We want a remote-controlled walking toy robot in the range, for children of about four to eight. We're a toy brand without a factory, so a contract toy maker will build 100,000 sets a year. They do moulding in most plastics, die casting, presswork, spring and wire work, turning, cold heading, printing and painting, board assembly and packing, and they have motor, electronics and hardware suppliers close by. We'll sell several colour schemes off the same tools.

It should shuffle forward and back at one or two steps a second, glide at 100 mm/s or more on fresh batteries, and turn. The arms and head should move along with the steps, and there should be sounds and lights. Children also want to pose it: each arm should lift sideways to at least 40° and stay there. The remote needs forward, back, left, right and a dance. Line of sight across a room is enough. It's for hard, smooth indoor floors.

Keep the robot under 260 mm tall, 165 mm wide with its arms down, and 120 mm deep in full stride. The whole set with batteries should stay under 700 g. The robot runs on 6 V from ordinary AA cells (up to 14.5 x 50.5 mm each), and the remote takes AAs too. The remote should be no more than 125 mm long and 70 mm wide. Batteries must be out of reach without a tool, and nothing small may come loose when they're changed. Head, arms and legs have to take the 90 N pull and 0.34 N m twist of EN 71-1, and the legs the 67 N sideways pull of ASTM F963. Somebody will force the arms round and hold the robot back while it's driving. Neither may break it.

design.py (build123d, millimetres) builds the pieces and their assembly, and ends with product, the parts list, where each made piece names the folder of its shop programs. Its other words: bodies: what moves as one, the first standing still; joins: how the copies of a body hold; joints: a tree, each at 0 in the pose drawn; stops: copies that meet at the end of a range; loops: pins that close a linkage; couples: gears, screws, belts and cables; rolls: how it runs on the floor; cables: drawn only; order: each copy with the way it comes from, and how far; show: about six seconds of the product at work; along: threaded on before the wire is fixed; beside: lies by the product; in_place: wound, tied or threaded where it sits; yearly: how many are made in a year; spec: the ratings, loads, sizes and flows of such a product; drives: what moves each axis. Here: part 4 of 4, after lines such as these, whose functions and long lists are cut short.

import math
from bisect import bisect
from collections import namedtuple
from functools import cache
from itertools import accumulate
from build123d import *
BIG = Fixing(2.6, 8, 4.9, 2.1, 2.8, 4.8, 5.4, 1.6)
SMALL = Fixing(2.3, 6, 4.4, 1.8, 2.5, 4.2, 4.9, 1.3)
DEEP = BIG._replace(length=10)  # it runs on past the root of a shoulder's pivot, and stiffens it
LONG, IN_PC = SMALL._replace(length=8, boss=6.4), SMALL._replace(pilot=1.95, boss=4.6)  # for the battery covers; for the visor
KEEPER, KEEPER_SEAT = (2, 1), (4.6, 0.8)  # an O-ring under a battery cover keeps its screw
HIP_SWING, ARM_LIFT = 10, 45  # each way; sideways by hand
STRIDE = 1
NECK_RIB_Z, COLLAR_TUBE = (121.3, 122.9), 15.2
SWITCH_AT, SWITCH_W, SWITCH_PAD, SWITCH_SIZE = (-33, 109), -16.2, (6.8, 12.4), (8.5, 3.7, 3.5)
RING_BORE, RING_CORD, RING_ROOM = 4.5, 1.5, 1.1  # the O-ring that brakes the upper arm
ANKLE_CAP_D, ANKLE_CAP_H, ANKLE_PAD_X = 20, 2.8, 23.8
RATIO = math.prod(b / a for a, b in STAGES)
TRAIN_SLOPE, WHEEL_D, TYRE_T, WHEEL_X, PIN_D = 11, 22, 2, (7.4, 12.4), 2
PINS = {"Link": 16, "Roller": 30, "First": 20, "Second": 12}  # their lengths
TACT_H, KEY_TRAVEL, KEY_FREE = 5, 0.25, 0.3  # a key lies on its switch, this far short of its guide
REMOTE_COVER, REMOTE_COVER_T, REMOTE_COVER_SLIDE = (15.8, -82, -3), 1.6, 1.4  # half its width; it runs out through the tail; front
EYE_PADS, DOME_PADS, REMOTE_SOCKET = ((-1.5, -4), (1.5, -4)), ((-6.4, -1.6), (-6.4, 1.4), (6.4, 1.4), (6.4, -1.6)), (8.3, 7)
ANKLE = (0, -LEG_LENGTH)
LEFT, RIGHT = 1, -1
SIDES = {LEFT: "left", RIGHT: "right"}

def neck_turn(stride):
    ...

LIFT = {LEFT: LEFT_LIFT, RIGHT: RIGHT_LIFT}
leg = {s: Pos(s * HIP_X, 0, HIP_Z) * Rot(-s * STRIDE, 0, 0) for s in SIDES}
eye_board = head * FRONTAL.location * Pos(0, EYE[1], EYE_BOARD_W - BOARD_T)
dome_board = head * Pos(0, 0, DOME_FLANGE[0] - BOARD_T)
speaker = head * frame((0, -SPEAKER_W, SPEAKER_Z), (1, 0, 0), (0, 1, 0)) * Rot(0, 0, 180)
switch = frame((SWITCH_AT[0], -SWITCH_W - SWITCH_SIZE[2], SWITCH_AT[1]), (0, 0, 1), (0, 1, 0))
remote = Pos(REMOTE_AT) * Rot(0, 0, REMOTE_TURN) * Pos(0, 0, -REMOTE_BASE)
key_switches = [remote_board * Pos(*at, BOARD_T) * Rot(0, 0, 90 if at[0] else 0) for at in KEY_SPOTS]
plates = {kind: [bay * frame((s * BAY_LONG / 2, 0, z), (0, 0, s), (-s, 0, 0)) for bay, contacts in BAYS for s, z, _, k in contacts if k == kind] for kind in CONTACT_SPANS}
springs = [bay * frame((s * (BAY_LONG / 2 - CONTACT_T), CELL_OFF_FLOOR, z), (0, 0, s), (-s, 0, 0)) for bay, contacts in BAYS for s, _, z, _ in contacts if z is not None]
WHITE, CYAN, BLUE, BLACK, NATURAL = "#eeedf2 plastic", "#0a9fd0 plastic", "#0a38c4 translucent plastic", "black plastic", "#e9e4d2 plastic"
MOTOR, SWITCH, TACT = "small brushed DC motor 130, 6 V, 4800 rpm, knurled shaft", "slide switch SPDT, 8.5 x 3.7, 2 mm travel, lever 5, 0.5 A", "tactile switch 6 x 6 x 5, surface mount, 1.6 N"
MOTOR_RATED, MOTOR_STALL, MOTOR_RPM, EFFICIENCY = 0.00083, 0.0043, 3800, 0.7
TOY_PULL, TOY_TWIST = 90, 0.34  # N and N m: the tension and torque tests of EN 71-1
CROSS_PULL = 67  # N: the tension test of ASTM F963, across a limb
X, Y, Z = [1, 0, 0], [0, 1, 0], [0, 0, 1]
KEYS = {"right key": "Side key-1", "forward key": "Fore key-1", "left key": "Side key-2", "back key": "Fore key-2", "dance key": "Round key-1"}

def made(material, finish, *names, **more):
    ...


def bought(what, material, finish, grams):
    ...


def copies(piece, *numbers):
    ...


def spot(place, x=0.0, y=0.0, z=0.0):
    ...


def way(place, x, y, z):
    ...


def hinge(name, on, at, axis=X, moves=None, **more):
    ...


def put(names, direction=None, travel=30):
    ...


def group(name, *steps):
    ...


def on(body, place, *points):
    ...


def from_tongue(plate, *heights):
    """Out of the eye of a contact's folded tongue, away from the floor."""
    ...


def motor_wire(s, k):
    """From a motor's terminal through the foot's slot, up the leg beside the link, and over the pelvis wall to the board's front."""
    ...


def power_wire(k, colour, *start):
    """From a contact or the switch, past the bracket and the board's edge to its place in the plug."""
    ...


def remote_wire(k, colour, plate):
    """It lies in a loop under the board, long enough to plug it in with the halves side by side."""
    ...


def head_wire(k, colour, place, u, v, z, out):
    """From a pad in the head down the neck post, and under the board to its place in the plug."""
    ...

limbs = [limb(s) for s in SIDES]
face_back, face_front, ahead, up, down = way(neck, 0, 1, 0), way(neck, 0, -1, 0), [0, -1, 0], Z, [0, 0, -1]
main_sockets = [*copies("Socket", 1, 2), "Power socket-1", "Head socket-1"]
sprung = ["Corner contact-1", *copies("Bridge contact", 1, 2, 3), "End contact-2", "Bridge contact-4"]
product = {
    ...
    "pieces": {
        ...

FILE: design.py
        **made("bolt steel 23MnB4", "nickel", "Hip axle", "Bracket pin", "Ankle pin"),
        **made("stainless steel 304", "nickel", "Contact spring"),
        **made("stainless steel 304", "nickel", "End contact", "Corner contact", "Bridge contact", set=True),
        **made("FR4", "blue", "Main board", "Eye board", "Dome board"),
        **made("FR4", "green", "Remote board"),
        **{f"{name} screw": {"bought": f"TAPPING {BIG.d}x{BIG.length}"} for name in ("Torso", "Head", "Bracket")},
        "Shoulder screw": {"bought": f"TAPPING {DEEP.d}x{DEEP.length}"},
        **{f"{name} screw": {"bought": f"TAPPING {SMALL.d}x{SMALL.length}"} for name in ("Board", "Visor", "Arm", "Lever", "Leg", "Foot", "Gearbox", "Remote")},
        **{f"{name} pin": {"bought": f"ISO2338 {PIN_D}x{length}"} for name, length in PINS.items()},
        **{f"{name} screw": {"bought": f"TAPPING {LONG.d}x{LONG.length}"} for name in ("Cover", "Strap")},
        "Friction ring": {"bought": f"ORING {RING_BORE}x{RING_CORD}"}, "Keeper ring": {"bought": "ORING {}x{}".format(*KEEPER)},
        "Cable tie": bought("nylon cable tie 2.5 x 60, cropped", "pa6", NATURAL, 0.1),
        "Cell": {"bought": "CELL AA", "grams": 23},
        "Motor": bought(MOTOR, "steel", "zinc steel", 23.7), "Motor shaft": bought(MOTOR, "steel", "steel", 0.3),
        "Speaker": bought("film-cone speaker 28 mm, 32 ohm, 0.5 W", "zinc steel", "zinc steel", 5.5),
        "Lamp": bought("white LED, 5 mm, 3 V 20 mA, leads cropped", "epoxy", "clear", 0.3), "Dome lamp": bought("white LED, 3 mm, 3 V 20 mA, leads cropped", "epoxy", "clear", 0.15),
        "Emitter": bought("infrared LED 940 nm, 5 mm, 100 mA, leads formed", "epoxy", "clear", 0.3),
        "Switch": bought(SWITCH, "zinc steel", "zinc steel", 0.3), "Switch lever": bought(SWITCH, "pom", "red plastic", 0.02),
        "Key switch": bought(TACT, "pa6", BLACK, 0.2), "Key button": bought(TACT, "pom", "grey plastic", 0.03),
        "Socket": bought("JST PH header, 2 ways, 2 A", "pa6", NATURAL, 0.15), "Plug": bought("JST PH plug, 2 ways, 2 A", "pa6", NATURAL, 0.15),
        "Power socket": bought("JST PH header, 4 ways, 2 A", "pa6", NATURAL, 0.25), "Power plug": bought("JST PH plug, 4 ways, 2 A", "pa6", NATURAL, 0.3),
        "Head socket": bought("JST PH header, 8 ways, 2 A", "pa6", NATURAL, 0.5), "Head plug": bought("JST PH plug, 8 ways, 2 A", "pa6", NATURAL, 0.6)},
    "bodies": {
        "torso": ["Torso rear-1", "Torso front-1"],
        "head": [*(f"{piece}-1" for piece in ("Head front", "Head rear", "Visor", "Crown", "Dome", "Eye board", "Dome board", "Dome lamp", "Speaker", "Cable tie", "Neck post", "Rocker", "Rocker strap")),
                 *copies("Strap screw", 1, 2), *copies("Head screw", 1, 2, 3, 4, 5, 6), *copies("Visor screw", 1, 2), *copies("Ear cap", 1, 2), *copies("Board screw", 3, 4), *copies("Lamp", 2, 3)],
        **{name: members for bodies, *_ in limbs for name, members in bodies.items()},
        "switch": ["Switch lever-1"],
        **{name: [key, f"Key button-{k}"] for k, (name, key) in enumerate(KEYS.items(), 1)}},

    "joins": [  # glue is solvent cement, and contact adhesive round the speaker
        *(join for _, joins, *_ in limbs for join in joins),
        ["Hip axle-1", "Hip bracket-1", "press"], ["Rocker-1", "Neck post-1", "glue"], ["Crown-1", "Head front-1", "glue"], ["Belly window-1", "Torso front-1", "glue"], ["Speaker-1", "Head rear-1", "glue"],
        *([grip, "Remote top-1", "glue"] for grip in ("Right grip-1", "Left grip-1")),
        *([plate, "Torso rear-1", "stake"] for plate in ("Corner contact-1", "End contact-1", *copies("Bridge contact", 1, 2, 3))),  # folded tongues
        *([plate, "Remote bottom-1", "stake"] for plate in (*copies("End contact", 2, 3), "Bridge contact-4")),
        *([f"Contact spring-{k}", plate, "weld"] for k, plate in enumerate(sprung, 1)),  # spot welds
        *([part, "Main board-1", "solder"] for part in ("Lamp-1", *main_sockets)),
        *([f"Plug-{k}", f"Socket-{k}", "press"] for k in (1, 2, 3)), *([f"{name} plug-1", f"{name} socket-1", "press"] for name in ("Power", "Head")),  # the plugs hold by their own detents and pull out by hand
        *([lamp_copy, "Eye board-1", "solder"] for lamp_copy in copies("Lamp", 2, 3)), ["Dome lamp-1", "Dome board-1", "solder"],
        *([part, "Remote board-1", "solder"] for part in ("Emitter-1", "Socket-3", *copies("Key switch", 1, 2, 3, 4, 5)))],
    "joints": [
        *(joint for _, _, joints, *_ in limbs for joint in joints),
        hinge("neck", "torso", [0, 0, NECK_RIB_Z[1]], Z, "head", range=[round(s * neck_turn(HIP_SWING) - neck_turn(STRIDE), 1) for s in (-1, 1)]),
        {"name": "switch", "type": "slide", "on": "torso", "moves": "switch", "at": spot(switch, 0, 0, 3), "axis": Z, "range": [0, 2]},
        *({"name": name, "type": "slide", "on": "torso", "moves": name, "at": spot(place, 0, 0, TACT_H), "axis": down, "range": [0, KEY_TRAVEL]} for name, place in zip(KEYS, key_switches))],
    # A stride ends where the leading leg's lever meets the hip bracket; through the rocker this stops the other leg, the arms and the head.
    "stops": [*({"joint": f"{side} arm lift", "at": end - LIFT[s], "between": [f"Upper arm-{n}", f"{side.title()} shoulder rear-1"]} for n, (s, side) in enumerate(SIDES.items(), 1) for end in (0, ARM_LIFT)),
              *({"joint": f"{side} hip", "at": s * STRIDE - HIP_SWING, "between": [f"Hip lever-{n}", "Hip bracket-1"]} for n, (s, side) in enumerate(SIDES.items(), 1))],
    "loops": [loop for *_, loops, _, _ in limbs for loop in loops],
    "couples": [couple for *_, couples, _ in limbs for couple in couples],
    "drives": [{"joint": f"{side} axle", "by": [f"Motor-{n}", f"Motor shaft-{n}"], "rated": round(MOTOR_RATED * RATIO * EFFICIENCY, 3), "peak": round(MOTOR_STALL * RATIO * EFFICIENCY, 3),
                "speed": round(6 * MOTOR_RPM / RATIO), "brake": False} for n, side in enumerate(SIDES.values(), 1)],
    "rolls": {"along": [0, -1, 0], "wheels": [["left axle", "Tyre-1", "Tyre-2"], ["right axle", "Tyre-3", "Tyre-4"], *([f"{side} roller {k}", f"Roller-{2 * n + k}"] for n, side in enumerate(SIDES.values()) for k in (1, 2))]},
    "beside": ["Remote bottom-1"],
    # Rails: 6 V from four AA cells (power plug 1 and 2), through a polarity guard, a resettable fuse of 0.5 A and the power transistor Q5 (4 A), to the motor bridge and the regulator (0.4 A walking, 1.1 A with both motors starting);
    # 5 V, 0.25 A at most from that regulator, to controller, sound, lamps and receiver; 3 V, 50 mA from the remote's two cells (plug 3), through its own guard and fuse.
    # The slide switch is the stop (power plug 3 and 4): it carries the 0.6 mA of Q5's gate, and Q5 cuts everything.
    # Left and right motor (0.12 A, 0.46 A stalled): bridges B and A of the TB6612, two wires down each leg, plugs 1 and 2. Their current passes a shunt; the controller stops both after 0.5 s over 0.3 A.
    # Stride: a reflex sensor on the main board reads the rocker's swing, by which the controller ends each step and brings the feet level.
    # Speaker: voice chip and bridge amplifier, head plug 1 and 2. Eye lamps: 5 V and Q2, head plug 3 and 4. Dome lamp: Q3, head plug 5. Infrared receiver: a controller pin, 5 V and ground, head plug 6 to 8.
    "cables": [
        power_wire(0, "black", *from_tongue(plates["corner"][0], 2.5), *on("torso", Location(), (-25.5, 16, 91), (-25.5, 9, 94))),
        power_wire(1, "red", *from_tongue(plates["end"][0], 2.5), *on("torso", Location(), (-25.5, 18, 118), (-25.5, 17, 107), (-25.5, 11, 98.5))),
        *(power_wire(k, "white", *on("torso", switch, (x, 0, -3), (x, 0, -6)), *on("torso", Location(), (-31.8, 3.5, SWITCH_AT[1] - 3 + x), (-29.5, 2.5, 102.5 + x / 2))) for k, x in ((2, 0), (3, 2.5))),
        *(motor_wire(s, k) for s in SIDES for k in (0, 1)),
        *(head_wire(k, "green", speaker, u, -8.9, -3.7, -1) for k, u in enumerate((-1.35, 1.35))),
        *(head_wire(k, colour, eye_board, *pad, 0, -1) for k, colour, pad in zip((2, 3), ("orange", "yellow"), EYE_PADS)),
        *(head_wire(k, colour, dome_board, *pad, 0, -1) for k, colour, pad in zip((4, 5, 6, 7), ("blue", "white", "red", "black"), DOME_PADS)),
        *(remote_wire(k, colour, plate) for k, (colour, plate) in enumerate(zip(("black", "red"), plates["end"][1:])))],
    # Each lead comes with its plug on. The motors' leads are soldered to the closed gearbox and laid into the seams of foot and leg; the head's go bare end first up through the neck, and are soldered in the open head.
    # All plugs go in while the chest, or the remote's bottom, is off. A keeper ring goes on its screw under the cover
    "order": [
        *(step for *_, steps in limbs for step in steps),
        group("eye board", put("Eye board-1"), put(copies("Lamp", 2, 3), face_front, 10)),
        group("dome board", put("Dome board-1"), put("Dome lamp-1", up, 10), put("Dome-1", up, 15)),
        group("back of head", put("Head rear-1"), put("Speaker-1", face_front, 50)),
        group("neck", put("Neck post-1"), put("Collar-1", down), put("Rocker-1", down, 15)),
        group("head", put("Head front-1"), put(["Visor-1", "Crown-1"], face_front, 20), put(copies("Visor screw", 1, 2), face_back, 40), put("@eye board", face_back), put(copies("Board screw", 3, 4), face_back),
              put(copies("Ear cap", 1, 2), face_back), put("@neck", face_back, 50), put("@dome board", face_back), {"put": ["Cable tie-1"], "in_place": "tied"}, put("@back of head", face_back), put(copies("Head screw", 1, 2, 3, 4, 5, 6), face_back, 55)),
        group("legs", put("Hip bracket-1"), put("Hip axle-1", X, 70), put("Bracket pin-1", X, 15), put("Bracket pin-2", [-1, 0, 0], 15), *(put(f"@{side} leg", [s, 0, 0], 35) for s, side in SIDES.items())),
        *(group(f"contact {k}", put(plate), put(f"Contact spring-{k}", way(place, 0, 0, 1), 5)) for k, (plate, place) in enumerate(zip(sprung, springs), 1)),
        group("main board", put("Main board-1"), put(["Lamp-1", *main_sockets], ahead, 10)),
        group("chest", put("Torso front-1"), put("Belly window-1", ahead, 15)),
        group("remote board", put("Remote board-1"), *(put([f"Key switch-{k}", f"Key button-{k}"], up, 10) for k in range(1, 6)), put(["Emitter-1", "Socket-3"], down, 10)),
        group("remote bottom", put("Remote bottom-1"), put("@contact 5", down, 25), put("@contact 6", down, 25), put("End contact-3", down, 25)),
        group("remote", put("Remote top-1"), put(["Right grip-1", "Left grip-1"], up, 25), put(list(KEYS.values()), down), put("@remote board", down), put(copies("Board screw", 5, 6, 7, 8), down, 20),
              put(copies("Side cap", 1, 2), down, 15), put("Plug-3", down, 10), put("@remote bottom", down, 20), put(copies("Remote screw", 1, 2, 3, 4), down), put("Cell-5", down, 20), put("Cell-6", down, 20), put("Keeper ring-2", down, 10),
              {"put": ["Remote cover-1"], "path": [way(remote, 0, -REMOTE_COVER_SLIDE, 0), [0, 0, -10]]}, put("Cover screw-2", down, 15)),
        put("Torso rear-1"), *(put(f"@contact {k}", Y, 25) for k in (1, 2, 3, 4)), put("End contact-1", Y, 25), put(["Switch-1", "Switch lever-1"], ahead),
        put("@head", ahead, 60), put("@legs", ahead, 80), put(copies("Bracket screw", 1, 2), ahead), *(put(f"@{side} arm", ahead, 40) for side in SIDES.values()), put("Rocker strap-1", face_front), put(copies("Strap screw", 1, 2), face_front),
        put("@main board", ahead, 20), put(copies("Board screw", 1, 2), ahead, 15), put([*copies("Plug", 1, 2), "Power plug-1", "Head plug-1"], ahead, 10),
        put("@chest", ahead, 60), put(copies("Torso screw", 1, 2, 3, 4, 5, 6), Y, 50), *(put(f"Cell-{k}", Y, 25) for k in (1, 2, 3, 4)),
        put("Keeper ring-1", Y, 10), {"put": ["Battery cover-1"], "path": [[0, 0, -2.6], [0, 15, 0]]}, put("Cover screw-1", Y, 15), put("@remote", ahead, 40)],
    "show": [{"move": {"switch": 2}, "seconds": 0.3}, {"move": {"back key": KEY_TRAVEL}, "light": True, "seconds": 0.2}, {"move": {"roll": -60}, "seconds": 1.2},
             {"move": {"back key": 0, "forward key": KEY_TRAVEL}, "seconds": 0.3}, *({"move": {"left hip": angle, "roll": 14 * k - 60}, "seconds": 0.8} for k, angle in enumerate((-8, 10, -8, 10), 1)),
             {"move": {"left hip": 0, "roll": 0}, "seconds": 0.5}, {"move": {"forward key": 0, "left arm lift": 30, "right arm lift": 24}, "seconds": 0.7}],
    "spec": {"grams": 588, "size": [None, None, 230], "volts": 6,
             "loads": [{"on": "Left forearm front-1", "newtons": TOY_PULL, "way": down}, {"on": "Left leg outer-1", "newtons": CROSS_PULL, "way": X, "at": spot(leg[LEFT], ANKLE_PAD_X, *ANKLE)},
                       *({"joint": joint, "newton_metres": TOY_TWIST} for joint in ("neck", "left hip", "left arm lift"))]}}
